**Background**

Homes with mixed hard floors and short carpet need a robot that vacuums and damp-mops in one pass and returns to charge by itself. We are a home-appliance maker and want a round robot vacuum-mop with lidar navigation and a charging dock, at 500,000 a year. We mould, press, die-cast, paint, print, weld and assemble in house. Outside suppliers cover motors, packs, optics, wire goods, rubber, textiles, machining and board assembly.

**Goals**

- Suction of 4,000 Pa with the inlet shut.
- At least 250 ml of dust and 150 ml of water. Both are served from above in one lift.
- A damp track at least 250 mm wide.
- At least 0.25 m/s, and 40 minutes a charge at full draw.
- Maps rooms up to 7 m across, in the dark.
- Climbs 18 mm sills, stops at stairs, and senses furniture at 5 N or less.
- The user clears hair from every brush without tools.

**Constraints**

- Robot: at most 390 mm across its rigid body, and low enough for furniture with 105 mm of clearance.
- Dock: at most 170 mm wide, 85 mm deep and 110 mm high, standing flat against a wall.
- Robot and dock together: at most 4 kg, dry, without the adapter.
- On-board supply 14.4 V, total draw 45 W.
- The dock takes our existing 20 V, 1.2 A adapter, with its 5.5 x 2.1 mm angled plug.
- The robot must not turn over when the user opens it and pushes with 10 N.
- Indoor use at 5 to 35 °C, with dust, hair and spilt water.
- IEC 60335-2-2 for the appliance, IEC 62133-2 for the battery, IEC 60825-1 class 1 for the laser.
- Factory cost at most 90 USD, dock included.

# The design

Positions are in mm from the floor midway between the drive wheels: x to the rear, y to the right, z up.

## What the brief asks of the machine

The robot weighs about 3.4 kg dry. With 170 ml of water it presses on the floor with 35 N. I estimate 11 N on each tyre, 4 to 5 N on the caster and 4 N on the cloth; roller and side brush carry the rest.

Fan, roller, side brush, lidar and pump take 25 + 10 + 1.5 + 1.5 + 0.5 = 38.5 W. That leaves 6.5 W for wheels, lidar motor and electronics. Four 18650 cells of 2.6 Ah hold 14.4 x 2.6 = 37 Wh, or 50 minutes at 45 W.

## Fitting everything under 105 mm

| Choice | Taken | Alternative | Why it loses |
|---|---|---|---|
| Lidar | Behind the box, base at z 57 | On top of the box | Box top 73.8 + lidar 33.5 + cap 4 = 111 mm |
| Dust and water | One box under a lid | Separate tank at the rear | Takes the fan's room and needs a second lift |
| Wheel motor | On the arm's pivot | In line with the wheel | Reaches in to y 79; the box extends to 92.5 |
| Roller | Floating frame with bellows | Fixed in the chassis | Cannot follow carpet and tile edges |
| Mop | Dragged cloth | Two spinning pads | Two more motors, against 6.5 W and the cost aim |

The box is 185 wide with a wheel module on each side, which leads to a body 351 across. The laser looks out at z 82, over the 80 mm rim. Three 4.4 mm posts carry the turret cap and hide about 20 degrees of the view.

The tank averages 60 x 62 x 48 mm. Less its corners and the inlet recess, that is about 170 ml. The dust chamber holds an estimated 300 ml beside the filter.

## Keeping it upright with the lid open

Five steel plates, about 255 g, lie over the caster. They put the centre of mass an estimated 17 mm ahead of the axle, or 12 mm with the mop on. Opening the lid moves 0.2 kg back by 155 mm, which costs 9 mm. Without the plates the centre would pass behind the axle.

Turning the robot over the mop's rear edge then takes 33 N x 152 / 347 = 14.5 N at the lid's edge, or 15 N with the tank full. That force bends each 19 x 5 mm hinge arm with 15 x 276 / 2 = 2,070 N mm, or 26 MPa. ABS yields at about 40 MPa, so it carries this push, and ribs spread it into the lid.

## Drives

| Axis | Needs | Has |
|---|---|---|
| Wheel, each | (2.4 N cloth + 2 N rolling) x 34 mm / 2 = 0.075 N m | 3 mN m x 56 x 0.7 = 0.12 N m at 100 rpm |
| Roller | 0.05 N m at 1,200 rpm | 10 W / 126 rad/s = 0.08 N m before losses |
| Side brush | 0.03 N m at 180 rpm | 1.5 W / 19 rad/s = 0.08 N m before losses |
| Fan | 4,000 Pa | 62 mm impeller at 23,000 rpm: 0.6 x 1.2 x 75² = 4,050 Pa |
| Lidar | 330 rpm | 3,100 rpm / 9 = 344 rpm by round belt |

The cost aim settles on brushed motors with moulded gears for wheels and roller. Three wheel stages (12:48, 12:44, 12:46) give 56:1. At 85 rpm the 68 mm tyre runs at 0.30 m/s. A peak of 0.4 N m puts 22 N on the last mesh, or 18 MPa over 5 mm of face. A 688 bearing carries the wheel 9 mm from its mid-plane.

Each arm drops by 28 degrees, or 27 mm. Its spring pulls with about 19 N at a lever of 29.5 mm, which is 10 N at the tyre. The tyre's 11 N are an estimate, and driving takes 2.2 x 34 / 57.8 = 1.3 N off them at the arm. So it isn't shown that the arm stays folded on a flat floor; the spring must be matched to weighed tyre loads.

The roller runs in a 6800 and a 685 bearing. Its frame swings about pivots 48 mm ahead, 2.5 mm down and 3.8 mm up.

## Edges, stairs and sills

The half-ring bumper moves 4 mm back and 2 mm to each side. Two steel leaves return it, and two levers trip light gates. Four cliff sensors look down along the front edge.

The chassis nose rises from z 11 to 23, and the caster fork, guard and mop plate have sloping fronts. The mop's wings start behind the wheel wells and make the cloth 284 mm wide. The side brush reaches 47 mm past the rim.

## Finding the dock

Two stacked bars have faces 101 long, against 36 mm contacts on the robot, so the robot may arrive 32 mm off centre. Side by side within 170 mm, the bars would be half as long. The jack is sunk, and its channel leads the cord out sideways, so the back stands against the wall.

## Materials and processes at 500,000 a year

| Pieces | Material | Process and what it asks |
|---|---|---|
| Chassis, battery cover | PC-ABS V0 | Injection moulding; tall posts cored from below |
| Shell, lid, key, bumper, housings, gearcases, frames, wheel hubs, guard, fan duct, mop plate, most dock parts | ABS | Injection moulding; draft, slides for windows and pins |
| Box, cover, tank lid, latch, windows, dock front | PC | Injection moulding; tank lid has a weld bead |
| Gears, gear covers, caster parts, levers | Acetal, PA6 | Injection moulding; gates off rubbing faces |
| Board shield | PP | Injection moulding |
| Tyres, side brush hub | TPE | Moulded over hub and tufts |
| Blades, bellows, filter seal | TPE | Moulding; bellows stripped off its core |
| Fill plug, grommet | Silicone | Pressed |
| Roller core; guard lip | ABS; EPDM | Extruded, constant section |
| Seals, flap, dock pad, cloth | Foam, EPDM, microfibre | Die-cut flat |
| Leaves; contacts; plates | 301 steel; brass; galvanised steel | Stamped from strip |
| Caster stem; box contacts | C10C; brass | Cold-headed |
| Springs | 304 wire | Wound |
| Boards | FR4 | Etched, reflow-soldered |

Motors, fan, lidar, pump, pack, filter, sensors, bearings, pins and screws are bought.

## Leads, assembly and service

The main board lies at the front with its sockets along the edges. Leads to the rear run over the wheel housings or just inside them. The leads to the wheel arms and the roller drive have slack to flex. The pump gets its current through two contacts under the box, so the box lifts out with no plug to pull.

Caster, plates and cliff sensors go into the chassis first. Roller frame, wheel arms, duct, fan, lidar, bumper works and board follow, all from above. The box goes in, then the finished top comes down and is screwed from below. Bumper, battery, roller, guard, side brush and mop come last.

The user pinches two latches to free the guard and roller, and pulls off the side brush and caster by hand. The battery is behind four screws. A wheel module comes out only after the top is off.

## Check against the brief

- Suction 4,000 Pa: to be tested; the bought fan is rated for it, with nothing over for leaks. A shortfall asks for a faster fan.
- Dust 250 ml: met by estimate, about 300. Water 150 ml: met, about 170. One lift from above: met.
- Damp track 250 mm: cloth 284 mm. The six drip holes span only 200 mm, so wetting at the ends is to be tested.
- Speed: met, 0.30 m/s against 0.25. Running time: 50 minutes from nominal capacity; to be tested on aged packs.
- Mapping 7 m: the lidar is rated for 8 m; to be tested behind the posts. In the dark: met, as it works by its own laser.
- Sill 18 mm, stairs and 5 N touch: to be tested. The sill takes 11 N x 30 mm = 0.33 N m a wheel, under the 0.4 N m peak; if the tyres slip, they need deeper lugs.
- Tool-free hair removal: roller and side brush come off by hand. Clearing tightly wound hair without the cutter stowed under the lid is to be tested.
- Robot: met, 351 of 390 mm across the body and 94.5 of 105 high; only the side brush's soft arms and bristles reach further. Dock: met, 150 x 75 x 98 mm within 170 x 85 x 110.
- Mass: met by estimate, 3.4 + 0.2 = 3.6 kg of 4.
- 14.4 V: met. 45 W: to be tested.
- Adapter: the 5.5 x 2.1 jack suits it. The angled plug has 11 mm between jack and wall; its fit is to be tested.
- Turning over at 10 N: met, 14.5 N with the mop on. Without the mop, about 1 N on the open lid rocks the robot back on to its tail. It stops there with its centre still 155 mm ahead of the tail's edge, and going right over takes about 31 N x 155 / 335 = 14 N.
- Standards, and use at 5 to 35 °C with dust and spilt water: to be tested. A failing cell could set a battery cover of plain ABS alight, so the cover is moulded in the same PC-ABS V0 as the chassis and its bay, which costs a little more in resin. The board shield (PP) and the holders of the charge contacts and of the dock's jack (ABS) lie at live connections and are still unrated; on a machine that runs unattended they need flame-rated grades too.
- Cost: not costed, so 90 USD isn't shown; parts and labour must be added up before release. Brushed motors, moulded gears and a dragged cloth serve it.

design.py (build123d, millimetres) builds the pieces and their assembly, and ends with product, the parts list, where each made piece names the folder of its shop programs. Its other words: bodies: what moves as one, the first standing still; joins: how the copies of a body hold; joints: a tree, each at 0 in the pose drawn; stops: copies that meet at the end of a range; couples: gears, screws, belts and cables; followers: pushed along until they touch; rolls: how it runs on the floor; springs: their two ends; cables: drawn only; order: each copy with the way it comes from, and how far; show: about six seconds of the product at work; along: threaded on before the wire is fixed; bends: pressed aside as the other moves; limbs: a latch, tab or flap that bends as part of its piece; yearly: how many are made in a year; spec: the ratings, loads, sizes and flows of such a product; drives: what moves each axis. Part 1 of 5:

FILE: design.py
"""Round lidar vacuum-mop, reversed against its charging dock. +x is the robot's rear, +y its right."""
from functools import cache
from math import acos, atan2, cos, degrees, hypot, pi, radians, sin, sqrt, tan

from build123d import *


# ---------------------------------------------------------------- mouldings and screws
THICK, WALL, THIN = 3, 2.2, 1.8
DRAFT, RIB_DRAFT, SHUT_DRAFT = 1, 0.6, 3        # the last on edges where the mould's halves shut on each other
COVE = 1                                        # radius of inside corners between walls
PRESS, PIN_PRESS, PC_PRESS = 0.08, 0.02, 0.012  # interference in plastic: of seats, of pins, and of pins in polycarbonate
PLAY, SEAL_T, SEAL_GAP = 0.2, 3, 2               # round what is glued or clipped in; foam, and the gap that it seals
PILOT, CLEAR, BOSS = 2.3, 3.3, 6.4              # for 2.9 thread-forming screws
PILOT_S, CLEAR_S, BOSS_S = 1.75, 2.5, 5.2       # for 2.2 thread-forming screws
POST_D, POST_BORE = 10, 6.6                     # hollow post with the screw at its top
HOOK_T, HOOK_W, BARB = 1.4, 9, 0.9              # a hook bends by 1 %
LEAD_IN = 0.3

# ---------------------------------------------------------------- the outside
STRIP_R, SKIN_R, LID_R = 175.4, 174.2, 160
UNDER_Z, JOINT_Z = 11, 24
STRIP_Z, BUMPER_Z, CHAMFER_Z, RIM_Z = 23, 31, 71, 80
DECK_Z, LID_Z, LID_T, TOP_Z = 74, 77, 2, 94.5
FLOOR_Z, ROOF_Z = UNDER_Z + THICK, DECK_Z - THICK
FLAT_R = 151                                    # the underside rises from here to the rim
SKID_R, FRONT_R, FRONT_Z = 147, 164, 27         # in front it rises to the bumper's lower edge, and lifts the robot on to a 20 mm sill
INNER_R, LEDGE_Z, STEP_R = 167.2, 69.5, 153.5   # the body behind the bumper
BUMPER_END, BUMPER_TRAVEL, BUMPER_SIDE = 3.5, 4, 2
STEP_X, SKIRT_Z, LIP_Z = BUMPER_END + BUMPER_TRAVEL, BUMPER_Z + 0.3, LEDGE_Z + 0.7
SEAM_X, SEAM, LID_UNDER_Z = 104, 1, DECK_Z + 0.15
RIM = [(173.7, CHAMFER_Z), (170.5, RIM_Z, 1.2), (167.2, RIM_Z, 0.8), (165, DECK_Z + 0.5)]
RIM_INSIDE = [(171.5, CHAMFER_Z - 0.3), (169.7, 76.5), (168.1, 76.5)]
TURRET = (103, 0)
CAP_R, CAP_SKIRT_Z, RING_Z, OPENING_R = 38, 86.3, 77.2, 44.3
TURRET_POSTS, TURRET_POST_W, COLLAR_R, COLLAR_Z = (0, 120, 240), 4.4, (32, 36.2), 76
KEY_X, KEY_L, KEY_W, KEY_PITCH, KEY_TRAVEL, KEY_GAP, KEY_SEAM_D = -123, 37.6, 19.6, 18, 0.3, 0.4, 43
WINDOW_X, WINDOW_Z, WINDOW_L, WINDOW_H = -169.2, 49, 35, 12
FINGER_NOTCH = 33
SIDE_WINDOW_X, SIDE_WINDOW_Y, SIDE_WINDOW_Z, SIDE_WINDOW_L, SIDE_WINDOW_H = -22, 167.9, 45, 14, 8
VENT_YS, VENT_ZS, VENT_L, VENT_H = (-98, -77, 77, 98), (33, 38, 43, 48), 18, 2.4
CONTACT_ZS, CONTACT_X, CONTACT_L, CONTACT_H = (35, 63), 174.6, 36, 8
STRIP_T, TAB_W, TAB_L, TAB_BARB, CONTACT_GRIP, FACE_GRIP = 0.4, 4, 7, (0.4, 1.6), 3.55, 2.1     # a barb is so high and long, and so deep below its strip
PANEL_Y, PANEL_Z, PANEL_X, PANEL_FLANGE, PANEL_INSIDE_R = 26, 70, (164, 166), 29, 171.7         # the rear panel stands in the chassis
REAR_EYE, REAR_EYE_Z, REAR_SCREWS = (15, 6), 49, [(-15.5, 0), (15.5, 0)]

# ---------------------------------------------------------------- under the lid
# 15 N at the open lid's edge tip the robot. They put about 28 MPa into the arms, their ribbed roots and the pins, which yield from 22 N.
HINGE_X, HINGE_Z, HINGE_Y, HINGE_W, HINGE_PIN = 116, 71.2, 82, 19, 5.6
HINGE_END = HINGE_Y + HINGE_W
NECK_R, NECK_T, LID_OPEN = 13.5, 5, 98
NECK_RIBS, NECK_RIB_X, NECK_RIB_H, STOP_PAD = (1.6, 9.5, 17.4), 68, 5, (6, 1.3)                 # ribs at the arms' roots, and the rear deck's stop pads
POCKET_X, POCKET_Z = (HINGE_X - NECK_R - NECK_T - 1, HINGE_X + NECK_T + 0.9), HINGE_Z - NECK_R - NECK_T - 0.5
TURRET_PLATE_Z, TURRET_PLATE_R = 71, 47
TURRET_SCREWS, DECK_HOLES = [(126, 48), (126, -48)], [(141, 38), (115, 63)]
THUMB_X, THUMB_Y, THUMB_Z, LATCH_W, WELL_WAIST_Z = (-72, -66), 10.5, 61.5, 27, DECK_Z - 1.3
DECK_SCREWS, DECK_SCREW_Z = [(x, s * y) for x, y in ((132, 68), (108.5, HINGE_Y - 6.8), (108.5, HINGE_END + 6.6)) for s in (1, -1)], 65.5
KEY_SCREWS, KEY_ARM_Z, KEY_ARM_T = [(KEY_X - 10, 31), (KEY_X + 10, 31)], 65.8, 1.2
TOOL, TOOL_Z, TOOL_L, TOOL_W = (-87, 3), 70.5, 72, 19
SHELL_SCREWS = [(x, s * y) for x, y in ((-130, 50), (42, 149), (84, 124), (154, 30)) for s in (1, -1)]
SHELL_SCREW_Z, TUB_Z, RIB_Z, RIB_T = 55, 57, 33, 1.6
REAR_WALL_R, REAR_WALL_Z, REAR_WALL_ARCS = 164.4, 66, ((-19, 8.4), (10.6, 6.4), (43, 38), (-81, 38))     # start and sweep
RIBS_ALONG = [(2, 50, 121), (-30, 50, 162), (-58, 50, 155), (112, 63, 122.5), (-112, 63, 122.5), (136, 31, 95), (-136, 31, 95)]    # y, and from x to x
RIBS_ACROSS = [(64, -153, 8), (64, 100, 153), (89, -136, 2), (89, 112, 136), (120, -58, 2)]               # x, and from y to y

# ---------------------------------------------------------------- bumper works
COLUMN_R, COLUMN_D, COLUMN_ANGLES = 170, 4.4, (104, 147, 213, 256)
LIP_R, PEGS = (160.4, 162.1), ((165.2, 118), (163.7, 156), (163.7, 204), (165.2, 242))      # radius and angle; the outer two leave room for the bumper's sideways travel
LEAF_ANGLE, LEAF_R, LEAF_Z, LEAF_T, LEAF_W = 12, 161, 38, 0.3, 6
LEAF_DROP, LEAF_FOOT, LEAF_ROOT, LEAF_BEND_R = 6.5, 10, 14, 1.2
LEAF_KNEE, LEAF_KINK, LEAF_ARM, LEAF_TIP = 11, 10, 30.4, (3, 12)
LEAF_PRELOAD = 7                                # degrees by which the free leaf is bent further: 0.4 N at rest, 0.9 N pressed
LEAF_SCREW, LEAF_PEG, LEAF_PEG_HOLE = (3, -6), (-3.5, -6), 2.1      # along the leaf, and outward from it
LEVER, LEVER_Z, LEVER_T, LEVER_PIN = (-134, 78), 42, 3, 3.6
LEVER_TIP_ANGLE, LEVER_TIP_R, LEVER_NOSE = 134, 169.4, 2.4
TAIL_ANGLE, TAIL_L, TAIL_SPRING, LEVER_SPRING_L = -26.5, 29, 15, 9

# ---------------------------------------------------------------- wheel modules
TYRE_R, TYRE_W, TRACK, RIM_R, LUGS = 34, 16, 235, 28.5, 20
WHEEL_STAGES = ((0.5, 12, 48), (0.7, 12, 44), (0.8, 12, 46))    # module, pinion, wheel
SHIFT, BACKLASH = 0.3, 0.16
SHAFTS = [sum(m * (a + b) / 2 for m, a, b in WHEEL_STAGES[:k]) for k in range(4)]
ARM_L, ARM_Y, ARM_DROP = SHAFTS[3], 127, 28
PIVOT_X = -ARM_L
CASE_R, CASE_Z, COVER_Z, SLEEVE_L, JOURNAL_D, STUB_D = (15, 22), 10.5, 14.8, 27, 27.8, 8
LAYER_A, LAYER_B, LAYER_TOP, PIN_Z, PIN_L = 2.8, 8.2, 12, 0.4, 14
GEAR_HUB_R, GEAR_GATE_R = 4.4, 3.5              # the hubs of gears on pins overhang their thrust bosses, and are gated there
CASE_SCREWS = [(12, 19.6), (12, -19.6), (ARM_L + 25, 0)]
WHEEL_MOTOR_D, WHEEL_MOTOR_L, WHEEL_SHAFT_Z, WHEEL_MOTOR_SCREWS = 24.4, 30.8, 6.8, [(0, 8.5), (0, -8.5)]    # size 370
HORN, HORN_T, HORN_EYE = [(-13, 6), (-2, 12), (-5, 25), (-5, 32), (-9.2, 32), (-11.4, 29.8)], 3, (-8.1, 2.2)      # the eye: its place along the arm, and its size
HORN_RIBS = [((-11.6, 8), (-11, 18)), ((-3.4, 13), (-4.9, 20.5))]
SPRING_Y, SPRING_Z, SPRING_X, SPRING_PEG = ARM_Y + CASE_Z - HORN_T / 2, 63.5, (PIVOT_X + HORN[2][0], 17), (2.8, 2.4)
WHEEL_SPRING, LEVER_SPRING, BAR_SPRING = (6.5, 0.9), (3.6, 0.3), (5.6, 0.4)    # outside and wire
# The wheel spring is drawn between horn and peg; its hooks reach round both, 5.7 further in all
HOUSING_Z, HOUSING_STEP_Z, HOUSING_STEP_Y = 70.8, 59, 129
WELL = [(-77, 100, 4), (39, 100, 4), (39, HOUSING_STEP_Y, 4), (32.5, HOUSING_STEP_Y), (32.5, 145, 4), (-77, 145, 6)]
HOUSING_SCREWS = [(-82, 113), (44, 112), (5, 150)]
DROP_SWITCH, DROP_HOLE, DROP_TRAVEL = (PIVOT_X, 140.7), (8, 3.6), 1
DROP_CAM_R, DROP_CAM = 16.3, (75, 110, 121)     # holds the switch pressed through 20 mm of the wheel's drop, and lets it trip at 24
HEX = 6

# ---------------------------------------------------------------- roller
ROLLER_X, ROLLER_R, ROLLER_L, CORE_R, CORE_CORNER, CORE_BORE, ROLLER_TURN = -44, 20, 146, 11.5, 4, 12, 45
VANE_R, VANE_VEE = ROLLER_R + 0.2, 5            # blades and bristles bend on the floor; the ends of each row lead, and sweep dirt to the middle
ROLLER_MODULE, ROLLER_TEETH, GEAR_LINE = 0.8, (28, 28, 14), 125
IDLER_AT = ROLLER_MODULE * (ROLLER_TEETH[0] + ROLLER_TEETH[1]) / 2
ROLLER_MOTOR_AT = IDLER_AT + ROLLER_MODULE * (ROLLER_TEETH[1] + ROLLER_TEETH[2]) / 2
TUNNEL_R, FRAME_Z, FRAME_LEFT, FRAME_RIGHT = 23.4, 8, -78, 90.6
FRAME_PIVOT, FRAME_REST, FRAME_ARM_Y, FRAME_PIN = (-92, 16), (-16.5, FLOOR_Z + 6), 73, 4
GUARD_T, SPIGOT_D, SOCKET_FLARE = 2, 21.4, (7, 0.7)     # the socket's mouth is wider, and leads the roller's hexagon in
FRAME_DROP, FRAME_FLOAT = 3, 4.5                # the roller follows the floor 2.5 mm down and 3.8 mm up
RAMP = ((-62, FRAME_Z), (-71.2, 12.3))          # the guard's front rail rises to above the bottom cover
DRIVE_R, DRIVE_Z, DRIVE_COVER_T, DRIVE_GEARS = 14.8, 9.9, 1.6, (4.3, 9.3)
DRIVE_MOUNTS, DRIVE_SCREW, ROLLER_MOTOR_SCREWS = [(17.4, -19), (14, 19)], (42, 17.8), [(0, 9.5), (0, -9.5)]
MOUTH_PLANE, MOUTH_X, MOUTH_W = 10, (-34, -23), 48     # the mouth lies in the plane x + z = 10
BELLOWS_W, BELLOWS_H, INLET_FRAME_T, INLET_FRAME_Z, INLET_SCREWS = 16.5, 8.9, 1.6, 21, [(-6, 38), (-6, -38)]
INLET_PLANES = [MOUTH_PLANE + h * sqrt(2) for h in (BELLOWS_H, BELLOWS_H + INLET_FRAME_T, BELLOWS_H + INLET_FRAME_T + SEAL_GAP)]     # the inlet frame's two faces, and the box's
GUARD_HOOK_Y, CATCH_Z, CAP_Y, CAP_SIZE, ROLLER_SLIDE = 50, 23, 76, 15, 4.8
PINCH_X, PINCH_Y, PINCH_Z, PINCH_CATCH_Z, PINCH_T = (-19.6, -12), (44, 52.6), 26, 16, 1.6       # the guard's two latches
PINCH_BARB = 1.3                                # reaches 0.8 over its lug, and a pinch draws it back by 1
PIVOT_CAP_SCREWS = [(FRAME_PIVOT[0] - 7.5, s * 78.7) for s in (1, -1)]

# ---------------------------------------------------------------- caster, side brush, battery
CASTER, TRAIL, CASTER_R, CASTER_W, FORK_R = (-138, 0), 8, 11, 14, 21
FORK_SKIRT_Z, FORK_Z, CASTER_ROOF_Z, CASTER_BOSS_Z, STEM_D, CHEEK_Z = 21, 24, 29, 39, 4, 4.5
STEM_HEAD, STEM_L, STEM_GROOVE, GRIP_RING = (7, 1.2), 17.5, (3.2, 15.05, 15.65), (3.7, 4.7, 0.5)
BRUSH, BRUSH_R, BRUSH_ARM, BRUSH_Z, BRUSH_DROOP, BRUSH_ANGLES = (-100, 102), 80, 42, 8.6, 7, (97, 217, 337)
BRUSH_SCREWS, BRUSH_EAR_Z, TUFT_D, TUFT_ROOT, BRUSH_HEX_Z, BRUSH_BEAD_Z = [(-119.5, 98), (-84, 88)], 25, 2.4, 7, 7, (8.4, 9.4)
BAY_X, BAY_Y, BAY_Z = (-112.6, -74.2), 69, 30.3           # takes four 18650 cells, two by two
BAY_MID = sum(BAY_X) / 2
WEIGHT_SCREWS, WEIGHT_T, WEIGHT_PLATES, WEIGHT_Z = [(-121, 36), (-121, -36)], 3, 5, CASTER_ROOF_Z + 2      # 250 g put the centre of mass 17 mm ahead of the axle, and 4 N on the caster
WEIGHT = [(-116, -43), (-116, 43), (-135, 43), (-135, 28), (-148.5, 21), (-148.5, -21), (-135, -28), (-135, -43)]
COVER_SCREWS, COVER_CUP_D, COVER_CUP_Z = WEIGHT_SCREWS + [(-109, 76.5), (-109, -76.5)], 8.8, 13.6

# ---------------------------------------------------------------- dust and water box
BOX_X, BOX_Y, BOX_Z, BOX_PART_Z, BOX_RIM_Z, BOX_TOP_Z, BOX_WALL = (-43, 46), 92.5, 17, 67, 69.6, 73.8, 2
SLOPE_PLANE, BOX_LEAN, BOX_LEAN_Z = 22, 6, 66   # the front slopes in the plane x + z = 22
BOX_R, BOX_COVE = 7, 1.2                        # its upright corners, and the inside of its lower edges
TANK_Y, TANK_STEP_X, TANK_Z, TANK_WALL, WELD_BEAD = -28, -2, 67, 1.4, (0.6, 0.3)                # the tank holds about 170 ml
PUMP_BAY_X, PUMP_BAY_Y, PUMP, FILL, FILL_D = 14.5, (-34, -17), (31, -25.5), (8, 54), 16         # the filler's x and z, in the left end wall
SCOOP, GRIP_X, GRIP_Y, GRIP_Z = [(50, -33), (50, 33), (33, 25), (33, -25)], (26.5, 41), 14, 60.8      # fingers in the scoop's pocket and a thumb on the latch lift the box
BOX_RIVETS, RIVET_D, RIVET_L, RIVET_HEAD, POGO_Z = [(19, PUMP[1] - 4), (19, PUMP[1] + 4)], 2.4, 7, (4.5, 0.8), 12.4
INLET_X, INLET_RECESS, FILTER_Y, FILTER_Z = (-26, -13.5), (-35, 35), (22, 80), (33, 59)       # the recess: its front end and half its width
BOX_HINGE_X, BOX_HINGE_Y, BOX_LATCH_Y, BOX_CATCH_Z, BOX_OPEN, BOX_LIFT = 50, 66, 55, 55, 155, 60
TUBE_D, TUBE_Z, TUBE_NOTCH, FILTER_RIM, FILTER_SEAT = 2.5, 64.8, (7, 6), 2.2, 3.2

# ---------------------------------------------------------------- fan, lidar, boards, sensors, mop
FAN, FAN_Z, FAN_ANGLE, FAN_R, FAN_H, FAN_EAR_R, FAN_EARS = (103, 62), 29, 31, 35, 20, 40.5, (69, 219, 289)
IMPELLER_D, FAN_RPM = 62, 23000                 # the top speed, which the fan reaches with its inlet shut, at 4,000 Pa
DUCT_SCREWS, DUCT_SCREW_Z, DUCT_Z, DUCT_TOP_Z = [(69, 30), (69, 86)], 21, FLOOR_Z + SEAL_GAP, 64
LIDAR_Z, DRUM_R, DRUM_TOP_Z, LIDAR_MOTOR = 57, 31, 90.5, (113, -50)
LIDAR_SCREWS = [(64, 8), (141, 17), (141, -30), (78, -46)]
BELT_Z, BELT_D, DRUM_PULLEY_R, MOTOR_PULLEY_R = 62.5, 1.5, 28.5, 2.5
BOARD_Z, BOARD_T = 50, 1.6
BOARD = [(-148, -41), (-122, -41), (-122, -106), (-89, -106), (-89, -14), (-73, -14), (-73, 16), (-68, 16), (-68, 78), (-122, 78), (-122, 41), (-148, 41)]
FLOOR_BOARD_SCREWS, BAY_BOARD_SCREW = [(-141, 33), (-141, -33), (-110, -90)], (-78, 58)
BOARD_SCREWS = FLOOR_BOARD_SCREWS + [BAY_BOARD_SCREW]
BATTERY_PLUG, LEAD_Z = (-95, 30), BOARD_Z + BOARD_T + 2.2
# Sockets on the main board's edges: the middle of the mouth, the way it looks, pins and pitch (JST PH and GH). Like sockets have like pins, so no lead fits where it does harm.
SOCKETS = {"left wheel": ((-89, -97), 0, 6, 2), "right wheel": ((-68, 44), 0, 6, 2), "roller": ((-73, -2), 0, 4, 2), "rear": ((-68, 27), 0, 7, 1.25),
           "brush": ((-72.5, 78), 90, 2, 1.25), "fan": ((-84.5, 78), 90, 7, 2),
           "charge": ((-96.5, 78), 90, 2, 2), "right side": ((-108, 78), 90, 8, 1.25), "right front": ((-122, 66), 180, 6, 1.25), "nose": ((-148, 22), 180, 4, 1.25),
           "left front": ((-122, -66), 180, 6, 1.25), "left side": ((-109.5, -106), 270, 14, 1.25)}
SHIELD_T, SHIELD_ZS, SHIELD_STEP_X = 1.4, (56.6, 60, 65.4), -102.5
CLIFF_R, CLIFF_ANGLES, CLIFF_SIZE, CLIFF_Z, CLIFF_CATCH_Z = 154.5, (125, 160, 200, 235), (9, 17), 31.5, 21.6
NOSE_SCREWS, NOSE_Z = [(-153, 20.5), (-153, -20.5)], 42
WALL_SENSOR_SCREWS, WALL_SENSOR_Z = [(SIDE_WINDOW_X - 14, 151), (SIDE_WINDOW_X + 14, 151)], 38
SPEAKER, SPEAKER_D = (110, -79), 28
MOP_R, MOP_X, MOP_Z, CLOTH_T, TAPE_T = 149, (25, 45), 4.2, 4.5, 0.6                             # the plate squeezes the cloth's pile by 0.3
MOP_TOP_Z, MOP_LIP_Z, MOP_LIP_L, MOP_SLIDE = UNDER_Z - PLAY, 2, 9, 120
MOP_RAILS, RAIL_W, RAIL_Z, TOE_L = [(60, 112), (60, -112), (136, 0)], 7, 17, 8                  # front ends of the channels in which the plate slides on from the rear
CLIP_X, CLIP_T, CLIP_BARB = (76, 101, 120), 2.6, 1.3                                            # a clip's root, its catch and its button's end
MOP_TAPES, TAPE, MOP_DOTS, DOT_D = [(37, 0), (92, 0)], (20, 184), [(55, 128), (55, -128), (128, 45), (128, -45)], 16
TROUGH_X, TROUGH_W, MOP_DRIPS, DRIP_D = 52, 4, (-100, -60, -20, 20, 60, 100), 1      # the pump fills the trough in bursts of 2 ml, so all six holes drip under one head
MOP_MAGNET, MAGNET_SIZE, MOP_SENSOR = (104, -14), (6, 3), (10, 8, 3)

# ---------------------------------------------------------------- dock
DOCK_X, DOCK_W, DOCK_D, DOCK_H, DOCK_WALL = 211, 148, 55, 98, 2
DOCK_BASE_Z, DOCK_PAD_T, DOCK_TOE = 4.5, 1, 46
BAR_L, BAR_H, BAR_TRAVEL, FACE_L, FACE_H = 108, 15, 4, 101, 11
BAR_X, COLLAR_X, BAR_SPRING_Y, BAR_SEAT_X = CONTACT_X + STRIP_T - DOCK_X, -19, 22, -8
DOCK_POSTS, DOCK_POST_Z = [(6, 55), (6, -55)], 84
DOCK_SCREWS, DOCK_SCREW_X = [(y, z) for y in (-36, 36) for z in (14, 84)], -10
DOCK_BOARD, DOCK_BOARD_X, DOCK_BOARD_Z, BEACON_UP, BEACON_Y = (58, 27), 3.6, 80.5, 5, 3
DOCK_BOARD_SCREWS, HOOD_Z, HOOD_T, SEPTUM_L = [(-24, BEACON_UP), (24, BEACON_UP)], 4, 1.6, 25   # the two beams overlap in a lane of 5 degrees to each side
JACK_X, JACK_Z, DOCK_SOCKETS = 15.5, 49, {"jack": -6, "bars": 5}                                # sunk, so that the dock stands against a wall

ADD, CUT, KEEP = Mode.ADD, Mode.SUBTRACT, Mode.INTERSECT
SIDE = Plane.XZ                                 # sketches in x and z, pulled toward the left
END = Plane.YZ                                  # sketches in y and z, pulled toward the rear


# ================================================================ sketches and features
def polar(r, angle, about=(0, 0)):
    return about[0] + r * cos(radians(angle)), about[1] + r * sin(radians(angle))


def turned(point, angle, about=(0, 0)):
    """A point of a frame that lies at `about`, turned by `angle`."""
    return polar(hypot(*point), angle + degrees(atan2(point[1], point[0])), about)


def both(points):
    """The points, and their images on the left."""
    return [(x, s * y) for s in (1, -1) for x, y in points]


def poly(points, r=0):
    """A polygon; a third number rounds that corner, r all the others."""
    face = Face(Wire.make_polygon([p[:2] for p in points]))
    for p in points:
        if radius := p[2] if len(p) > 2 else r:
            face = face.fillet_2d(radius, [face.vertices().sort_by_distance((*p[:2], 0))[0]])
    return face


def inset(points, by):
    """The corners of an anticlockwise polygon, moved inward."""
    out = []
    for a, b, c in zip(points[-1:] + points[:-1], points, points[1:] + points[:1]):
        u, v = Vector(b[0] - a[0], b[1] - a[1]).normalized(), Vector(c[0] - b[0], c[1] - b[1]).normalized()
        k = by / (1 + u.dot(v))
        out.append((b[0] - k * (u.Y + v.Y), b[1] + k * (u.X + v.X), *(max(r - by, 1) for r in b[2:])))
    return out


def rect(x0, x1, y0, y1, r=0):
    (x0, x1), (y0, y1) = sorted((x0, x1)), sorted((y0, y1))
    return poly([(x0, y0), (x1, y0), (x1, y1), (x0, y1)], r)


def pad(at, length, width, angle=0, r=0):
    return rect(-length / 2, length / 2, -width / 2, width / 2, r).moved(Location(at, angle))


def disc(at, d):
    return Face(Wire.make_circle(d / 2, Plane((*at, 0))))


def discs(spots, d):
    return [disc(at, d) for at in spots]


def hull(a, ra, b, rb):
    """Two circles and the tangents between them."""
    way, lean = degrees(atan2(b[1] - a[1], b[0] - a[0])), degrees(acos((ra - rb) / hypot(b[0] - a[0], b[1] - a[1])))
    a0, a1, b0, b1 = polar(ra, way + lean, a), polar(ra, way - lean, a), polar(rb, way - lean, b), polar(rb, way + lean, b)
    return Face(Wire([Edge.make_three_point_arc(a0, polar(-ra, way, a), a1), Edge.make_line(a1, b0), Edge.make_three_point_arc(b0, polar(rb, way, b), b1), Edge.make_line(b1, a0)]))


def oval(at, length, width, angle=0):
    return hull(polar((width - length) / 2, angle, at), width / 2, polar((length - width) / 2, angle, at), width / 2)


def hexagon(across):
    return poly([polar(across / sqrt(3), a) for a in range(0, 360, 60)])


def gear(module, teeth, shift=0, gap_first=False):
    """Involute teeth, 20 degrees, with a tooth (or a gap) on +x."""
    pitch, angle = module * teeth / 2, radians(20)
    base, tip, root = pitch * cos(angle), pitch + module * (1 + shift), pitch - module * (1.25 - shift)
    involute = lambda a: tan(a) - a
    thick = module * (pi / 2 + 2 * shift * tan(angle) - BACKLASH / 2)
    half = lambda r: degrees(thick / 2 / pitch + involute(angle) - involute(acos(min(base / r, 1))))
    low, step, edges = max(base, root), 360 / teeth, []
    for k in range(teeth):
        mid = (k + gap_first / 2) * step
        for s in (-1, 1):
            edges.append(Edge.make_three_point_arc(*(polar(r, mid + s * half(r)) for r in (low, (low + tip) / 2, tip))))
            if root < low:
                edges.append(Edge.make_line(polar(root, mid + s * half(low)), polar(low, mid + s * half(low))))
        edges.append(Edge.make_line(polar(tip, mid - half(tip)), polar(tip, mid + half(tip))))
        edges.append(Edge.make_line(polar(root, mid + half(low)), polar(root, mid + step - half(low))))
    return Face(Wire(edges))


def prisms(sketches, z0, z1, draft=DRAFT, on=Plane.XY):
    """Each sketch extruded from z0 to z1, narrowing by the draft (widening, if that is negative)."""
    way, out = (0, 0, 1 if z1 > z0 else -1), []
    for sketch in sketches if isinstance(sketches, list) else [sketches]:
        solid = extrude(sketch.moved(Pos(0, 0, z0)), abs(z1 - z0), way, mode=Mode.PRIVATE).solid()
        if draft:
            solid = solid.draft([f for f in solid.faces() if abs(f.normal_at().Z) < 0.5], Plane((0, 0, z0), z_dir=way), draft)
        out.append(solid.moved(on.location))
    return out


def pull(sketches, z0, z1, draft=DRAFT, mode=ADD, on=Plane.XY):
    add(prisms(sketches, z0, z1, draft, on), mode=mode)


def bore(spots, d, z0, z1, on=Plane.XY):
    pull(discs(spots, d), z0, z1, 0, CUT, on)


def pilots(spots, d, mouth, bottom, on=Plane.XY):
    """Deep holes narrow from their mouth, so that the core pin draws."""
    pull(discs(spots, d + 0.05), mouth, bottom, RIB_DRAFT, CUT, on)


def lead_in(spots, d, mouth, inward, size=LEAD_IN):
    """Chamfers the mouths of holes that run from z = mouth up (inward 1) or down (-1)."""
    pull(discs(spots, d + 2 * size), mouth, mouth + inward * (size + 0.1), 45, CUT)


def ring(profile, at=(0, 0)):
    """A profile in r and z, revolved about the upright through `at`."""
    return revolve(poly(profile).moved(SIDE.location), Axis.Z, mode=Mode.PRIVATE).solid().moved(Pos(*at))


def spin(profile, at=(0, 0), mode=ADD):
    add(ring(profile, at), mode=mode)


def across(sketches, y0, y1, draft=0):
    """Sketches in x and z, extruded from y0 to y1."""
    return prisms(sketches, -y0, -y1, draft, SIDE)


def corners(shape, inside=False):
    """The sharp outside (or inside) edges of a solid."""
    sides = {}
    for face in shape.faces():
        for edge in face.edges():
            sides.setdefault(edge, []).append(face)
    found = ShapeList()
    for edge, faces in sides.items():
        a, b = (face.normal_at(edge @ 0.5) for face in (faces[0], faces[-1]))
        if a.get_angle(b) > 20 and shape.is_inside(edge @ 0.5 + (a - b).normalized() * 0.05) == inside:
            found.append(edge)
    return found


def above(edges, z):
    return edges.filter_by(lambda edge: edge.center().Z > z + 0.01)


def below(edges, z):
    return edges.filter_by(lambda edge: edge.center().Z < z - 0.01)


# ================================================================ places that several pieces share
COLUMNS = [polar(COLUMN_R, a) for a in COLUMN_ANGLES]
FAN_SCREWS = [polar(FAN_EAR_R, FAN_ANGLE + a, FAN) for a in FAN_EARS]
GATES = both([polar(TAIL_L, TAIL_ANGLE, LEVER)])
GATE_SIZE, GATE_Z = (12, 6), BAY_Z + 2
LEVER_SEAT = turned((TAIL_SPRING, -2), TAIL_ANGLE, LEVER)
ROLLER_AXIS = (ROLLER_X, ROLLER_R)
FRAME_MOUNTS = [turned(p, GEAR_LINE, ROLLER_AXIS) for p in DRIVE_MOUNTS]
GUARD_HOOKS = both([(ROLLER_X - TUNNEL_R - 1.65, GUARD_HOOK_Y)])
MOUTH_MID = sum(MOUTH_X) / 2
FILTER_MID = (sum(FILTER_Y) / 2, sum(FILTER_Z) / 2)
POGO = (BOX_RIVETS[0][0], (BOX_RIVETS[0][1] + BOX_RIVETS[1][1]) / 2)


def leaf_point(point, side):
    """A point of the right (side 1) or left leaf's foot."""
    x, y = turned((LEAF_R + point[1], -point[0]), 180 - LEAF_ANGLE)
    return x, side * y


def leaf_seat(side):
    """One leaf lies foot down and the other foot up, so their posts differ in height."""
    return LEAF_Z - LEAF_DROP if side > 0 else LEAF_Z + LEAF_DROP - LEAF_T


def box_back(z):
    """x of the box's leaning rear wall."""
    return BOX_X[1] - (BOX_LEAN_Z - z) * tan(radians(BOX_LEAN))


def behind_box(gap):
    """All that lies more than `gap` behind the box's rear wall."""
    return across(poly([(box_back(0) + gap, 0), (200, 0), (200, 90), (box_back(90) + gap, 90)]), -120, 120)


def under_slope(plane):
    """All that lies below the plane x + z = plane."""
    return across(poly([(plane - 90, 90), (plane - 90, 0), (plane, 0)]), -120, 120)


def front_of_step():
    """The part of the chassis that lies behind the bumper."""
    return prisms(rect(-200, STEP_X, -200, 200), JOINT_Z, 4, -DRAFT)


def front_half():
    return prisms(rect(-200, BUMPER_END, -200, 200), STRIP_Z, 90, RIB_DRAFT)


# ================================================================ chassis
def wheel_openings():
    inner = inset(WELL, 2)
    return prisms([poly(inner), poly([(x, -y, *r) for x, y, *r in inner])], TYRE_R, 9, -DRAFT)


def cliff_pockets():
    """Narrowest at the sensors' catches."""
    waists = [pad(polar(CLIFF_R, a), CLIFF_SIZE[0] - PLAY, CLIFF_SIZE[1] - PLAY, a) for a in CLIFF_ANGLES]
    return [p for z in (CLIFF_Z, 10) for p in prisms(waists, CLIFF_CATCH_Z, z, -RIB_DRAFT)]


def hollow(sketch, top):
    """A drafted well in the chassis's underside, rounded under its roof."""
    well = prisms(sketch, UNDER_Z, top)[0]
    return well.fillet(COVE, well.edges().group_by(Axis.Z)[-1])


def roller_opening():
    front, arm, tip, rear = BAY_X[1] + 2, FRAME_ARM_Y, FRAME_PIVOT[0] - 4.5, PINCH_X[1] + 2.5
    right = [(rear, arm + 4), (-19.1, arm + 4), (-19.1, 92.5), (front, 92.5), (front, arm + 3.5), (tip, arm + 3.5), (tip, arm - 0.7), (front, arm - 0.7)]
    return poly(right + [(x, -y) for x, y in reversed(right)])


def clip_notch(side, more=0):
    y = MOP_RAILS[0][1]
    return rect(CLIP_X[1] - 8 - more, CLIP_X[1] + PLAY + more, side * y, side * (y + RAIL_W / 2 + CLIP_BARB + 0.5 + more))


def mop_channels():
    """Open to the rear; at each front end a toe of the mop plate passes over the floor."""
    return prisms([rect(x, 175, y - RAIL_W / 2, y + RAIL_W / 2) for x, y in MOP_RAILS], RAIL_Z, 9, -DRAFT)


def chassis_posts():
    """Screw posts on the floor: places, height, outside and pilot."""
    large = [(both(HOUSING_SCREWS), TYRE_R), (LIDAR_SCREWS, LIDAR_Z), (FAN_SCREWS, FAN_Z)]
    small = [(DUCT_SCREWS, DUCT_SCREW_Z), (INLET_SCREWS, INLET_FRAME_Z), (BRUSH_SCREWS, BRUSH_EAR_Z), (NOSE_SCREWS, NOSE_Z), (WALL_SENSOR_SCREWS, WALL_SENSOR_Z), (FLOOR_BOARD_SCREWS, BOARD_Z)]
    small += [([leaf_point(LEAF_SCREW, side)], leaf_seat(side)) for side in (1, -1)]
    return [(*post, BOSS, PILOT) for post in large] + [(*post, BOSS_S, PILOT_S) for post in small]


def bevel(r, up=0):
    """A point of the chassis's rising underside."""
    return r, UNDER_Z + (r - FLAT_R) / 2 + up


def skid(r, up=0):
    """A point of the underside's steeper rise in front."""
    return r, UNDER_Z + (r - SKID_R) * (STRIP_Z - UNDER_Z) / (FRONT_R - SKID_R) + up


def chassis_pan():
    """A dish with a lip for the upper shell; in front it is set back behind the bumper."""
    with BuildPart() as wall:
        spin([(SKID_R - 1, UNDER_Z), (SKIN_R, UNDER_Z), (SKIN_R, JOINT_Z), (FRONT_R + 0.2, JOINT_Z), (FRONT_R + 0.1, FRONT_Z), (FRONT_R - 1.9, FRONT_Z), skid(FRONT_R - 2, 3.6), skid(SKID_R - 1, 3.6)])
        pull(rect(-200, STEP_X + 2, -200, 200), UNDER_Z, 35, mode=KEEP)
    with BuildPart() as setback:
        spin([(FRONT_R - 0.2, UNDER_Z), (180, UNDER_Z), (180, JOINT_Z), (FRONT_R + 0.2, JOINT_Z)])
        add(front_of_step(), mode=KEEP)
    with BuildPart() as lip:
        spin([(170.1, JOINT_Z), (171.8, JOINT_Z), (171.8, JOINT_Z + 2), (170.1, JOINT_Z + 2)])
        pull(rect(STEP_X + 4, 200, -200, 200), 20, 30, 0, KEEP)
        pull(rect(0, 200, -PANEL_Y - 0.3, PANEL_Y + 0.3), 20, 30, 0, CUT)
    with BuildPart() as pan:
        spin([(0, UNDER_Z), (SKIN_R, UNDER_Z), (SKIN_R, JOINT_Z), (170.1, JOINT_Z), bevel(168.6, THICK + 0.3), bevel(FLAT_R - 0.6, THICK + 0.3), (0, FLOOR_Z)])
        add([wall.part, lip.part])
        add(setback.part, mode=CUT)
    return pan.part


def make_chassis():
    root = UNDER_Z + 1
    seat = polar(LEVER_SPRING_L + 0.8, TAIL_ANGLE - 90, LEVER_SEAT)
    gates = lambda more: [pad(at, GATE_SIZE[0] + more, GATE_SIZE[1] + more, s * TAIL_ANGLE) for at, s in zip(GATES, (1, -1))]
    lever_stop, (panel_front, panel_back) = turned((TAIL_SPRING, 3.2), TAIL_ANGLE, LEVER), PANEL_X
    with BuildPart() as nose:
        spin([skid(SKID_R - 6), (180, 5), skid(180)])
        add(front_of_step(), mode=KEEP)
    with BuildPart() as tub:
        pull(rect(-14, 54, -BOX_Y - 8, BOX_Y + 8), root, FLOOR_Z, 0)
        pull([rect(-11, 51, s * (BOX_Y + 2.5), s * (BOX_Y + 5)) for s in (1, -1)] + [rect(48.5, 51, -BOX_Y - 3, POGO[1] + 1), rect(48.5, 51, POGO[1] + 8, 13)], TUB_Z, root, -RIB_DRAFT)
        fillet(corners(tub.part, inside=True), 0.8 * COVE)
    with BuildPart() as cradle:
        pull([pad((x, s * (BOX_Y + 1.8)), 1.6, 4.4) for x in (12, 30) for s in (1, -1)], 42, root, -RIB_DRAFT)
        pull([rect(box_back(24) + 0.4, 50, y - 0.8, y + 0.8) for y in (-70, 8)], 42, root, -RIB_DRAFT)
        pull(rect(-20, box_back(24), -BOX_Y + 0.6, BOX_Y - 0.6), 28, 42, -14, CUT)                 # ramps that guide the box home
        add(across(poly([(30, 24), (box_back(24), 24), (48.6, 42), (30, 42)]), -80, 80), mode=CUT)
    with BuildPart() as part:
        # wheel wells, battery bay, caster well, cliff sensor sleeves
        pull([poly(WELL), poly([(x, -y, *r) for x, y, *r in WELL])], TYRE_R, root, -DRAFT)
        pull(rect(BAY_X[0] - 2, BAY_X[1] + 1.9, -BAY_Y - 2, BAY_Y + 2, 3), root, GATE_Z)
        pull(disc(CASTER, 2 * FORK_R + 5.6), root, CASTER_ROOF_Z + 2)
        pull(rect(BAY_X[0] - 4, BAY_X[0] - 1, -10, 10), root, CASTER_ROOF_Z + 1.8)
        pull(disc(CASTER, 8.4), CASTER_ROOF_Z, CASTER_BOSS_Z)
        pull([pad(polar(CLIFF_R + 0.4, a), CLIFF_SIZE[0] + 3.6, CLIFF_SIZE[1] + 2.8, a) for a in CLIFF_ANGLES], CLIFF_Z - 0.5, root, -RIB_DRAFT)
        # rear wall, exhaust guides, the box's tub, floor ribs
        pull([bend_sketch((0, 0), REAR_WALL_R, 2.6, *arc) for arc in REAR_WALL_ARCS], REAR_WALL_Z, root, -RIB_DRAFT)
        pull([pad((40, s * 22.6), 11, THIN).moved(Location(FAN, FAN_ANGLE)) for s in (1, -1)], FAN_Z + FAN_H + 1, root, -RIB_DRAFT)
        add(tub.part)
        pull([rect(x0, x1, y - RIB_T / 2, y + RIB_T / 2) for y, x0, x1 in RIBS_ALONG] + [rect(x - RIB_T / 2, x + RIB_T / 2, y0, y1) for x, y0, y1 in RIBS_ACROSS], RIB_Z, root, -RIB_DRAFT)
        # the rear panel's two slots, and hoods over the mop plate's channels
        pull([rect(panel_front - 2.8, panel_front - 0.6, s * (PANEL_Y - 2), s * (PANEL_FLANGE + 1.8)) for s in (1, -1)], REAR_WALL_Z, root, -RIB_DRAFT)
        claw = [(panel_front - 1, PANEL_FLANGE + 0.4), (panel_back + 0.35, PANEL_FLANGE + 0.4), (panel_back + 0.35, PANEL_Y + 0.6), (panel_back + 1.7, PANEL_Y + 0.6), (panel_back + 1.7, PANEL_FLANGE + 1.7), (panel_front - 1, PANEL_FLANGE + 1.7)]
        pull([poly([(x, s * y) for x, y in claw]) for s in (1, -1)], 44, root, -RIB_DRAFT)
        pull([rect(x + 0.4, sqrt(164 ** 2 - y ** 2), y - RAIL_W / 2 - 2, y + RAIL_W / 2 + 2) for x, y in MOP_RAILS] + [clip_notch(s, 2) for s in (1, -1)], root, RAIL_Z + 2)
        # posts and bosses
        pull(discs(SHELL_SCREWS, POST_D), SHELL_SCREW_Z + 2, root, -RIB_DRAFT)
        add([p for spots, top, d, _ in chassis_posts() for p in prisms(discs(spots, d), top, root, -RIB_DRAFT)])
        pull(disc(BAY_BOARD_SCREW, BOSS_S), BOARD_Z, BAY_Z + 1, -RIB_DRAFT)
        pull(discs([(KEY_X, 0), (BAY_MID, -34), (BAY_MID + 14, 8)], 3.4), BOARD_Z, CASTER_ROOF_Z + 1.6, -RIB_DRAFT)
        pull(discs(COVER_SCREWS, COVER_CUP_D + 4), root, COVER_CUP_Z + 2)
        pull(discs(COVER_SCREWS, BOSS), root, COVER_CUP_Z + 9.5)
        pull(discs(WEIGHT_SCREWS, BOSS), WEIGHT_Z, root, -RIB_DRAFT)
        for side in (1, -1):
            pull(disc(leaf_point(LEAF_PEG, side), 3.6), leaf_seat(side), root, -RIB_DRAFT)
            pull(disc(leaf_point(LEAF_PEG, side), LEAF_PEG_HOLE - 0.2), leaf_seat(side), leaf_seat(side) + 1.5, 0)
        # trip levers: pivot posts, spring seats, stops that hold the levers until the bumper is on, light gate pockets
        pull(discs(both([LEVER]), 7), LEVER_Z, root, -RIB_DRAFT)
        pull([pad((seat[0], s * seat[1]), 7, 1.6, s * TAIL_ANGLE) for s in (1, -1)], LEVER_Z + 4.5, root, -RIB_DRAFT)
        pull([pad((lever_stop[0], s * lever_stop[1]), 5, 1.6, s * TAIL_ANGLE) for s in (1, -1)], LEVER_Z + LEVER_T, root, -RIB_DRAFT)
        pull(gates(2.8), GATE_Z + 2.5, root, -RIB_DRAFT)
        # roller frame saddles, box cradle, seats of the speaker and the mop sensor
        pull([rect(FRAME_PIVOT[0] - 10.5, FRAME_PIVOT[0] + 4.5, s * 76.6, s * 80.8) for s in (1, -1)], FRAME_PIVOT[1] + 2.2, root, -DRAFT)
        add(cradle.part)
        pull([pad((SLOPE_PLANE - 20 - 2.3, y), 4, 1.6) for y in (-60, 60)], 20, root, -DRAFT)
        pull([pad((22, y), 28, 1.6) for y in (-78, 78)], BOX_Z, root, -DRAFT)
        pull([disc(SPEAKER, SPEAKER_D + 3), pad(MOP_MAGNET, MOP_SENSOR[0] + 3, MOP_SENSOR[1] + 3)], root, FLOOR_Z + 2.8, 0)
        # all of these stand in the pan, whose underside rises to the rim
        add(chassis_pan())
        spin([bevel(FLAT_R - 6), (180, 5), bevel(180)], mode=CUT)
        add(nose.part, mode=CUT)
        # wells and openings
        add(wheel_openings() + cliff_pockets() + mop_channels(), mode=CUT)
        pull([clip_notch(s) for s in (1, -1)], RAIL_Z - 1, 9, -DRAFT, CUT)
        add(wheel_saddles(1) + wheel_saddles(-1), mode=CUT)
        add(hollow(rect(*BAY_X, -BAY_Y, BAY_Y, 2), BAY_Z), mode=CUT)
        pull(pad((BAY_MID, BATTERY_PLUG[1]), 26, 34, r=2), BAY_Z, GATE_Z, 0, CUT)
        add(hollow(disc(CASTER, 2 * FORK_R + 1.6), CASTER_ROOF_Z), mode=CUT)
        pull([roller_opening(), disc(PUMP, 6)], UNDER_Z, FLOOR_Z, 0, CUT)
        pull(disc(BRUSH, 14), FLOOR_Z, 10, -DRAFT, CUT)
        pull(disc(BRUSH, 14), FLOOR_Z, FLOOR_Z + 4, -DRAFT, CUT)
        pull(discs(COVER_SCREWS, COVER_CUP_D + 0.4), UNDER_Z, COVER_CUP_Z, mode=CUT)
        pull([pad(polar(CLIFF_R, a), 4.6, CLIFF_SIZE[1] + 1.2, a) for a in CLIFF_ANGLES], CLIFF_CATCH_Z, 10, -DRAFT, CUT)
        add([p for s in (1, -1) for p in across(oval((FRAME_PIVOT[0], FRAME_PIVOT[1] + 3), 10.25, FRAME_PIN + 0.25, 90), s * 75, s * 83)], mode=CUT)
        add(prisms(gates(PLAY), GATE_Z, GATE_Z + 3, 0) + prisms([disc(SPEAKER, SPEAKER_D + PLAY), pad(MOP_MAGNET, MOP_SENSOR[0] + PLAY, MOP_SENSOR[1] + PLAY)], FLOOR_Z, FLOOR_Z + 3, 0), mode=CUT)
        pull(pad(POGO, 6 + PLAY, 14 + PLAY), POGO_Z, FLOOR_Z, 0, CUT)
        # tall posts are cored from below
        cores = [(spots, top - 11, d - 2.4) for spots, top, d, _ in chassis_posts() if top > 28] + [(SHELL_SCREWS, SHELL_SCREW_Z, POST_BORE), (both([LEVER]), LEVER_Z - 11, 4)]
        add([p for spots, top, d in cores for p in prisms(discs(spots, d), top, 9, -RIB_DRAFT)], mode=CUT)
        holes = [([at], pilot, max(top - 9.5, FLOOR_Z - 0.5, skid(hypot(*at), 2.5)[1]), top) for spots, top, _, pilot in chassis_posts() for at in spots]
        pilots([BAY_BOARD_SCREW], PILOT_S, BOARD_Z, GATE_Z + 4)
        holes += [(PIVOT_CAP_SCREWS, PILOT_S, FLOOR_Z - 1.2, 20), (COVER_SCREWS, PILOT, COVER_CUP_Z, COVER_CUP_Z + 8), (WEIGHT_SCREWS, PILOT, WEIGHT_Z - 7.7, WEIGHT_Z),
                  (SHELL_SCREWS, CLEAR, SHELL_SCREW_Z, SHELL_SCREW_Z + 2), (both([LEVER]), LEVER_PIN + 0.25, LEVER_Z - 9, LEVER_Z), ([CASTER], STEM_D + 0.25, CASTER_ROOF_Z, CASTER_BOSS_Z)]
        add([p for spots, d, z0, z1 in holes for p in prisms(discs(spots, d), z0, z1, 0)], mode=CUT)
        lead_in([CASTER], STEM_D + 0.25, CASTER_ROOF_Z, 1, 0.5)
        lead_in(both([LEVER]), LEVER_PIN + 0.25, LEVER_Z, -1)
    return part.part


def make_bottom_cover():
    """Shuts the battery bay, and clears the caster, the side brush and the roller's gearcase. Its edge goes on from the chassis's skid, and its screws are sunk."""
    low = UNDER_Z - WALL
    with BuildPart() as part:
        spin([(0, low), (SKID_R - 4, low), (SKID_R - 1.5, UNDER_Z - 0.8), (SKID_R - 1.5, UNDER_Z), (0, UNDER_Z)])
        clear = [rect(BAY_X[1] + 1.6, 200, -200, 200), rect(-83, 0, -95, -FRAME_ARM_Y), oval((CASTER[0] - 10, 0), 2 * FORK_R + 23, 2 * FORK_R + 3), disc(BRUSH, 40)]
        pull(clear, low, UNDER_Z, 0, CUT)
        pull([pad((BAY_MID, s * (BAY_Y - 0.75)), 12, 1.2) for s in (1, -1)], UNDER_Z, UNDER_Z + 2, 0)
        pull(discs(COVER_SCREWS, COVER_CUP_D), UNDER_Z, COVER_CUP_Z)
        pull(discs(COVER_SCREWS, 6.2), low, COVER_CUP_Z - WALL, mode=CUT)
        bore(COVER_SCREWS, CLEAR, low, COVER_CUP_Z)
    return part.part


def make_counterweight():
    """One plate of the stack over the caster"""
    with BuildPart() as part:
        pull(poly(WEIGHT, 2), 0, WEIGHT_T, 0)
        for spots, d in (([CASTER], 10), ([(KEY_X, 0)], 5), (WEIGHT_SCREWS, CLEAR)):
            bore(spots, d, 0, WEIGHT_T)
    return part.part


# ================================================================ upper shell, lid, turret
def float_stop(x):
    """Height of the roller tunnel's top at this x, with the frame fully up."""
    axis = turned((ROLLER_X - FRAME_PIVOT[0], ROLLER_R - FRAME_PIVOT[1]), FRAME_FLOAT, FRAME_PIVOT)
    return axis[1] + sqrt(TUNNEL_R ** 2 - (x - axis[0]) ** 2)


def box_well():
    """Narrowest just under the deck's face."""
    x0, x1, y, latch = BOX_X[0] - 2.7, BOX_X[1] + 2.5, BOX_Y + 2.5, LATCH_W / 2 + 0.7
    right = [(x1, BOX_HINGE_Y - 1.7), (55.5, BOX_HINGE_Y - 1.7), (55.5, BOX_HINGE_Y + 8.7), (x1, BOX_HINGE_Y + 8.7), (x1, y, 9), (x0, y, 9), (x0, latch), (-52.55, latch)]
    waist = poly(right + [(x, -y, *r) for x, y, *r in reversed(right)])
    return [p for z in (47, DECK_Z + 1) for p in prisms(waist, WELL_WAIST_Z, z, -RIB_DRAFT)]

def latch_recess():
    """The head of the box's latch swings in it."""
    return prisms(rect(-61, -50, -LATCH_W / 2 - 1, LATCH_W / 2 + 1, 2), 69, DECK_Z + 1, -5)


def thumb_pocket(wall=0, end=-50):
    """In front of the box's latch, whose barb catches under the deck on both sides of it."""
    top, low = THUMB_X
    with BuildPart() as pocket:
        add(across(poly([(top - wall, DECK_Z + 1), (low - wall / 2, THUMB_Z - wall, 3 + wall), (0, THUMB_Z - wall), (0, DECK_Z + 1)]), -20, 20))
        pull(rect(-80, end, -THUMB_Y - wall, THUMB_Y + wall), ROOF_Z + 1 if wall else DECK_Z + 1, THUMB_Z - 2, SHUT_DRAFT, KEEP)
    return pocket.part


def panel_outline(more=0, low=JOINT_Z - 0.05):
    y = PANEL_Y + more
    return poly([(-y, low), (y, low), (y - 0.5, PANEL_Z + more, 3 + more), (0.5 - y, PANEL_Z + more, 3 + more)])


def shell_notches():
    """Openings in the skirt for the leaves, the nose sensor, the trip levers and the wall sensor."""
    lean = tan(radians(SHUT_DRAFT))
    right = [(77 + (46 - JOINT_Z) * lean, JOINT_Z), (77, 46), (24 + (59 - 46) * lean, 46), (24, 59)]
    nose = poly(right + [(-y, z) for y, z in reversed(right)])
    levers = [pad(polar(167, s * (LEVER_TIP_ANGLE + 2)), 13, 28.2, s * LEVER_TIP_ANGLE) for s in (1, -1)]
    return prisms(nose, -180, -143, 0, END) + prisms(levers, LEVER_Z + 5, JOINT_Z, -SHUT_DRAFT) + prisms(pad((SIDE_WINDOW_X + 2, 167), 23, 13), 52, JOINT_Z, -SHUT_DRAFT)


def panel_notch(end=180):
    return prisms(panel_outline(PLAY, JOINT_Z), 167, end, 0, END)


def rear_vents():
    return [p for y in VENT_YS for p in prisms([oval((y, z), VENT_L, VENT_H) for z in VENT_ZS], sqrt(170 ** 2 - (abs(y) + VENT_L / 2) ** 2), 182, -RIB_DRAFT, END)]


def neck_ribs_room(wall=0):
    """Sloping hollows in the deck for the ribs at the lid's arms."""
    x0, x1, low = NECK_RIB_X - 2, POCKET_X[0] + 1, LID_UNDER_Z - NECK_RIB_H - 0.6
    with BuildPart() as room:
        add(across(poly([(x0 - 9, DECK_Z + 0.9 - wall), (x1, low - wall), (x1, DECK_Z + 1)]), -120, 120))
        pull([rect(x0 - wall, x1, s * (HINGE_Y - 0.7 - wall), s * (HINGE_END + 0.6 + wall)) for s in (1, -1)], ROOF_Z + 1 if wall else DECK_Z, low - 2, mode=KEEP)
    return room.part


def stop_pads(more=0):
    x = SEAM_X + SEAM / 2
    return [rect(x - more, x + STOP_PAD[0] + more, s * (HINGE_Y - 6.8), s * (HINGE_END + 6.6)) for s in (1, -1)]


def turret_plate(more=0):
    return [disc(TURRET, 2 * (TURRET_PLATE_R + more)), rect(117 - more, 135 + more, -54 - more, 54 + more, 5 + more)]


def make_upper_shell():
    grooves = [(x + BUMPER_TRAVEL / 2, y) for x, y in COLUMNS]
    with BuildPart() as rear:
        spin([(0, JOINT_Z), (SKIN_R + 0.1, JOINT_Z), *RIM, (LID_R + 0.6, DECK_Z + 0.5), (LID_R + 0.6, DECK_Z), (0, DECK_Z)])
        pull(rect(STEP_X, 200, -200, 200), JOINT_Z, 90, RIB_DRAFT, KEEP)
    with BuildPart() as rear_room:
        spin([(0, 20), (SKIN_R - 2.1, 20), (SKIN_R - 2.2, JOINT_Z + 2.3), (SKIN_R - 2.9, JOINT_Z + 4), (170.8, CHAMFER_Z), *RIM_INSIDE[1:], (166.3, ROOF_Z), (0, ROOF_Z)])
        pull(rect(STEP_X + WALL, 200, -200, 200), 20, 90, RIB_DRAFT, KEEP)
    with BuildPart() as room:
        spin([(0, 20), (INNER_R - 2.6, 20), (INNER_R - 3.2, LEDGE_Z - WALL, COVE), (STEP_R - WALL, LEDGE_Z - WALL), (STEP_R - 2.3, ROOF_Z, COVE), (0, ROOF_Z)])
        add(rear_room.part)
        pull(discs(grooves, 15), 20, 75, -RIB_DRAFT, CUT)
    with BuildPart() as part:
        # skin
        spin([(0, SKIRT_Z), (INNER_R, SKIRT_Z), (INNER_R - 0.5, LEDGE_Z), (STEP_R, LEDGE_Z, COVE), (STEP_R - 0.1, DECK_Z), (0, DECK_Z)])
        add(rear.part)
        add(room.part, mode=CUT)
        pull(discs(grooves, 11.2), 30, DECK_Z, -RIB_DRAFT, CUT)
        # bumper pegs and side guides
        pull([pad(polar(r - 0.75, a), 1.5, 9, a) for r, a in PEGS] + [pad(turned((r + 0.1, y), a), 2.4, 1.3, a) for r, a in PEGS for y in (-3.6, 0, 3.6)], LEDGE_Z - 1, DECK_Z - 1.4)
        pull([rect(x - 0.8, x + 0.8, s * 166, s * (SKIN_R - 2.4 - BUMPER_SIDE)) for x in (-6, 0) for s in (1, -1)], SKIRT_Z, 38)
        # walls of the box well and of the recesses
        pull(rect(BOX_X[0] - 4.6, BOX_X[1] + 4.4, -BOX_Y - 4.4, BOX_Y + 4.4, 11), ROOF_Z + 1, 58, RIB_DRAFT)
        pull(rect(BOX_X[0] - 5.6, BOX_X[0] - 2.7, 36, 44), ROOF_Z + 1, float_stop(BOX_X[0] - 3), RIB_DRAFT)            # ends the roller frame's float
        pull(rect(40, 60, 14, 90), 57, 66, mode=CUT)
        pull(rect(-64, -46.5, -LATCH_W / 2 - 3, LATCH_W / 2 + 3, 2), ROOF_Z + 1, 67)
        add([thumb_pocket(THIN, -54.4), neck_ribs_room(THIN)])
        pull(turret_plate(2.4), ROOF_Z + 1, TURRET_PLATE_Z - WALL)
        pull(oval(TOOL, TOOL_L + 20, TOOL_W + 5, 90), ROOF_Z + 1, TOOL_Z - THIN)
        pull([rect(POCKET_X[0] - THIN, POCKET_X[1] + THIN, s * (HINGE_Y - 2.8), s * (HINGE_END + 2.6), 2) for s in (1, -1)], ROOF_Z + 1, POCKET_Z - THIN)
        pull([rect(HINGE_X - 5, HINGE_X + 5, s * (HINGE_END + 1), s * (HINGE_END + 7.2)) for s in (1, -1)], ROOF_Z + 1, DECK_SCREW_Z)
        # ribs and bosses under the deck
        pull([rect(-60, 60, s * 130.4, s * 132) for s in (1, -1)] + [rect(-102.6, -101, -104, 104), rect(60, 61.6, -132, -52), rect(60, 61.6, 52, 132)], ROOF_Z + 1, 66.5)
        pull(discs(SHELL_SCREWS, BOSS), SHELL_SCREW_Z + 2, ROOF_Z + 1, -RIB_DRAFT)
        pull(discs(DECK_SCREWS, 9.2), ROOF_Z + 1, DECK_SCREW_Z)
        pull(discs(KEY_SCREWS, BOSS_S), ROOF_Z + 1, KEY_ARM_Z + KEY_ARM_T)
        pull(discs(TURRET_SCREWS, BOSS_S), TURRET_PLATE_Z, 66)
        pull(discs(both([LEVER]), 3.6), LEVER_Z + LEVER_T + 0.3, LEDGE_Z - 1, -RIB_DRAFT)
        # recesses and openings
        add(box_well() + shell_notches() + panel_notch(), mode=CUT)
        add([*rear_vents(), thumb_pocket(), neck_ribs_room()], mode=CUT)
        add(latch_recess(), mode=CUT)
        pull(disc((KEY_X, 0), KEY_SEAM_D), DECK_Z - 0.4, DECK_Z, 0, CUT)
        pull(stop_pads(0.3), LID_UNDER_Z - STOP_PAD[1] - 0.15, DECK_Z, 0, CUT)
        bore(DECK_HOLES, 5, ROOF_Z, DECK_Z)
        pull(turret_plate(0.3), TURRET_PLATE_Z, DECK_Z, 0, CUT)
        spin([(0, TURRET_PLATE_Z), (COLLAR_R[1] + 0.1, TURRET_PLATE_Z), (COLLAR_R[1], COLLAR_Z, 0.8), (0, COLLAR_Z)], TURRET)
        spin([(0, 65), (COLLAR_R[1] - 1.6, 65), (COLLAR_R[1] - THIN, COLLAR_Z - THIN), (COLLAR_R[0], COLLAR_Z - THIN), (COLLAR_R[0], COLLAR_Z), (0, COLLAR_Z)], TURRET, CUT)
        pull(oval(TOOL, TOOL_L + 16, TOOL_W + 0.6, 90), TOOL_Z, DECK_Z, -DRAFT, CUT)
        pull([pad((TOOL[0] + s * (TOOL_W / 2 + 0.6), TOOL[1] + y), 1, 8) for s in (1, -1) for y in (-14, 22)], TOOL_Z, DECK_Z - 0.3)
        pull(oval((KEY_X, 0), KEY_L + 1.2, KEY_W + 1.2), ROOF_Z, DECK_Z, 0, CUT)
        pull([rect(*POCKET_X, s * (HINGE_Y - 0.9), s * (HINGE_END + 0.8)) for s in (1, -1)], DECK_Z, POCKET_Z, mode=CUT)
        add([p for s in (1, -1) for p in across(oval((HINGE_X, HINGE_Z + 3), HINGE_PIN + 6.25, HINGE_PIN + 0.25, 90), s * (HINGE_END - 2), s * (HINGE_END + 5.3))], mode=CUT)
        pull(discs(DECK_SCREWS, 5.6), DECK_SCREW_Z + THIN, DECK_Z, -DRAFT, CUT)
        bore(DECK_SCREWS, CLEAR_S, DECK_SCREW_Z, DECK_SCREW_Z + THIN)
        pilots(SHELL_SCREWS, PILOT, SHELL_SCREW_Z + 2, ROOF_Z - 0.5)
        bore(KEY_SCREWS, PILOT_S, KEY_ARM_Z, DECK_Z - 1)
        bore(TURRET_SCREWS, PILOT_S, 65, DECK_Z)
    return part.part
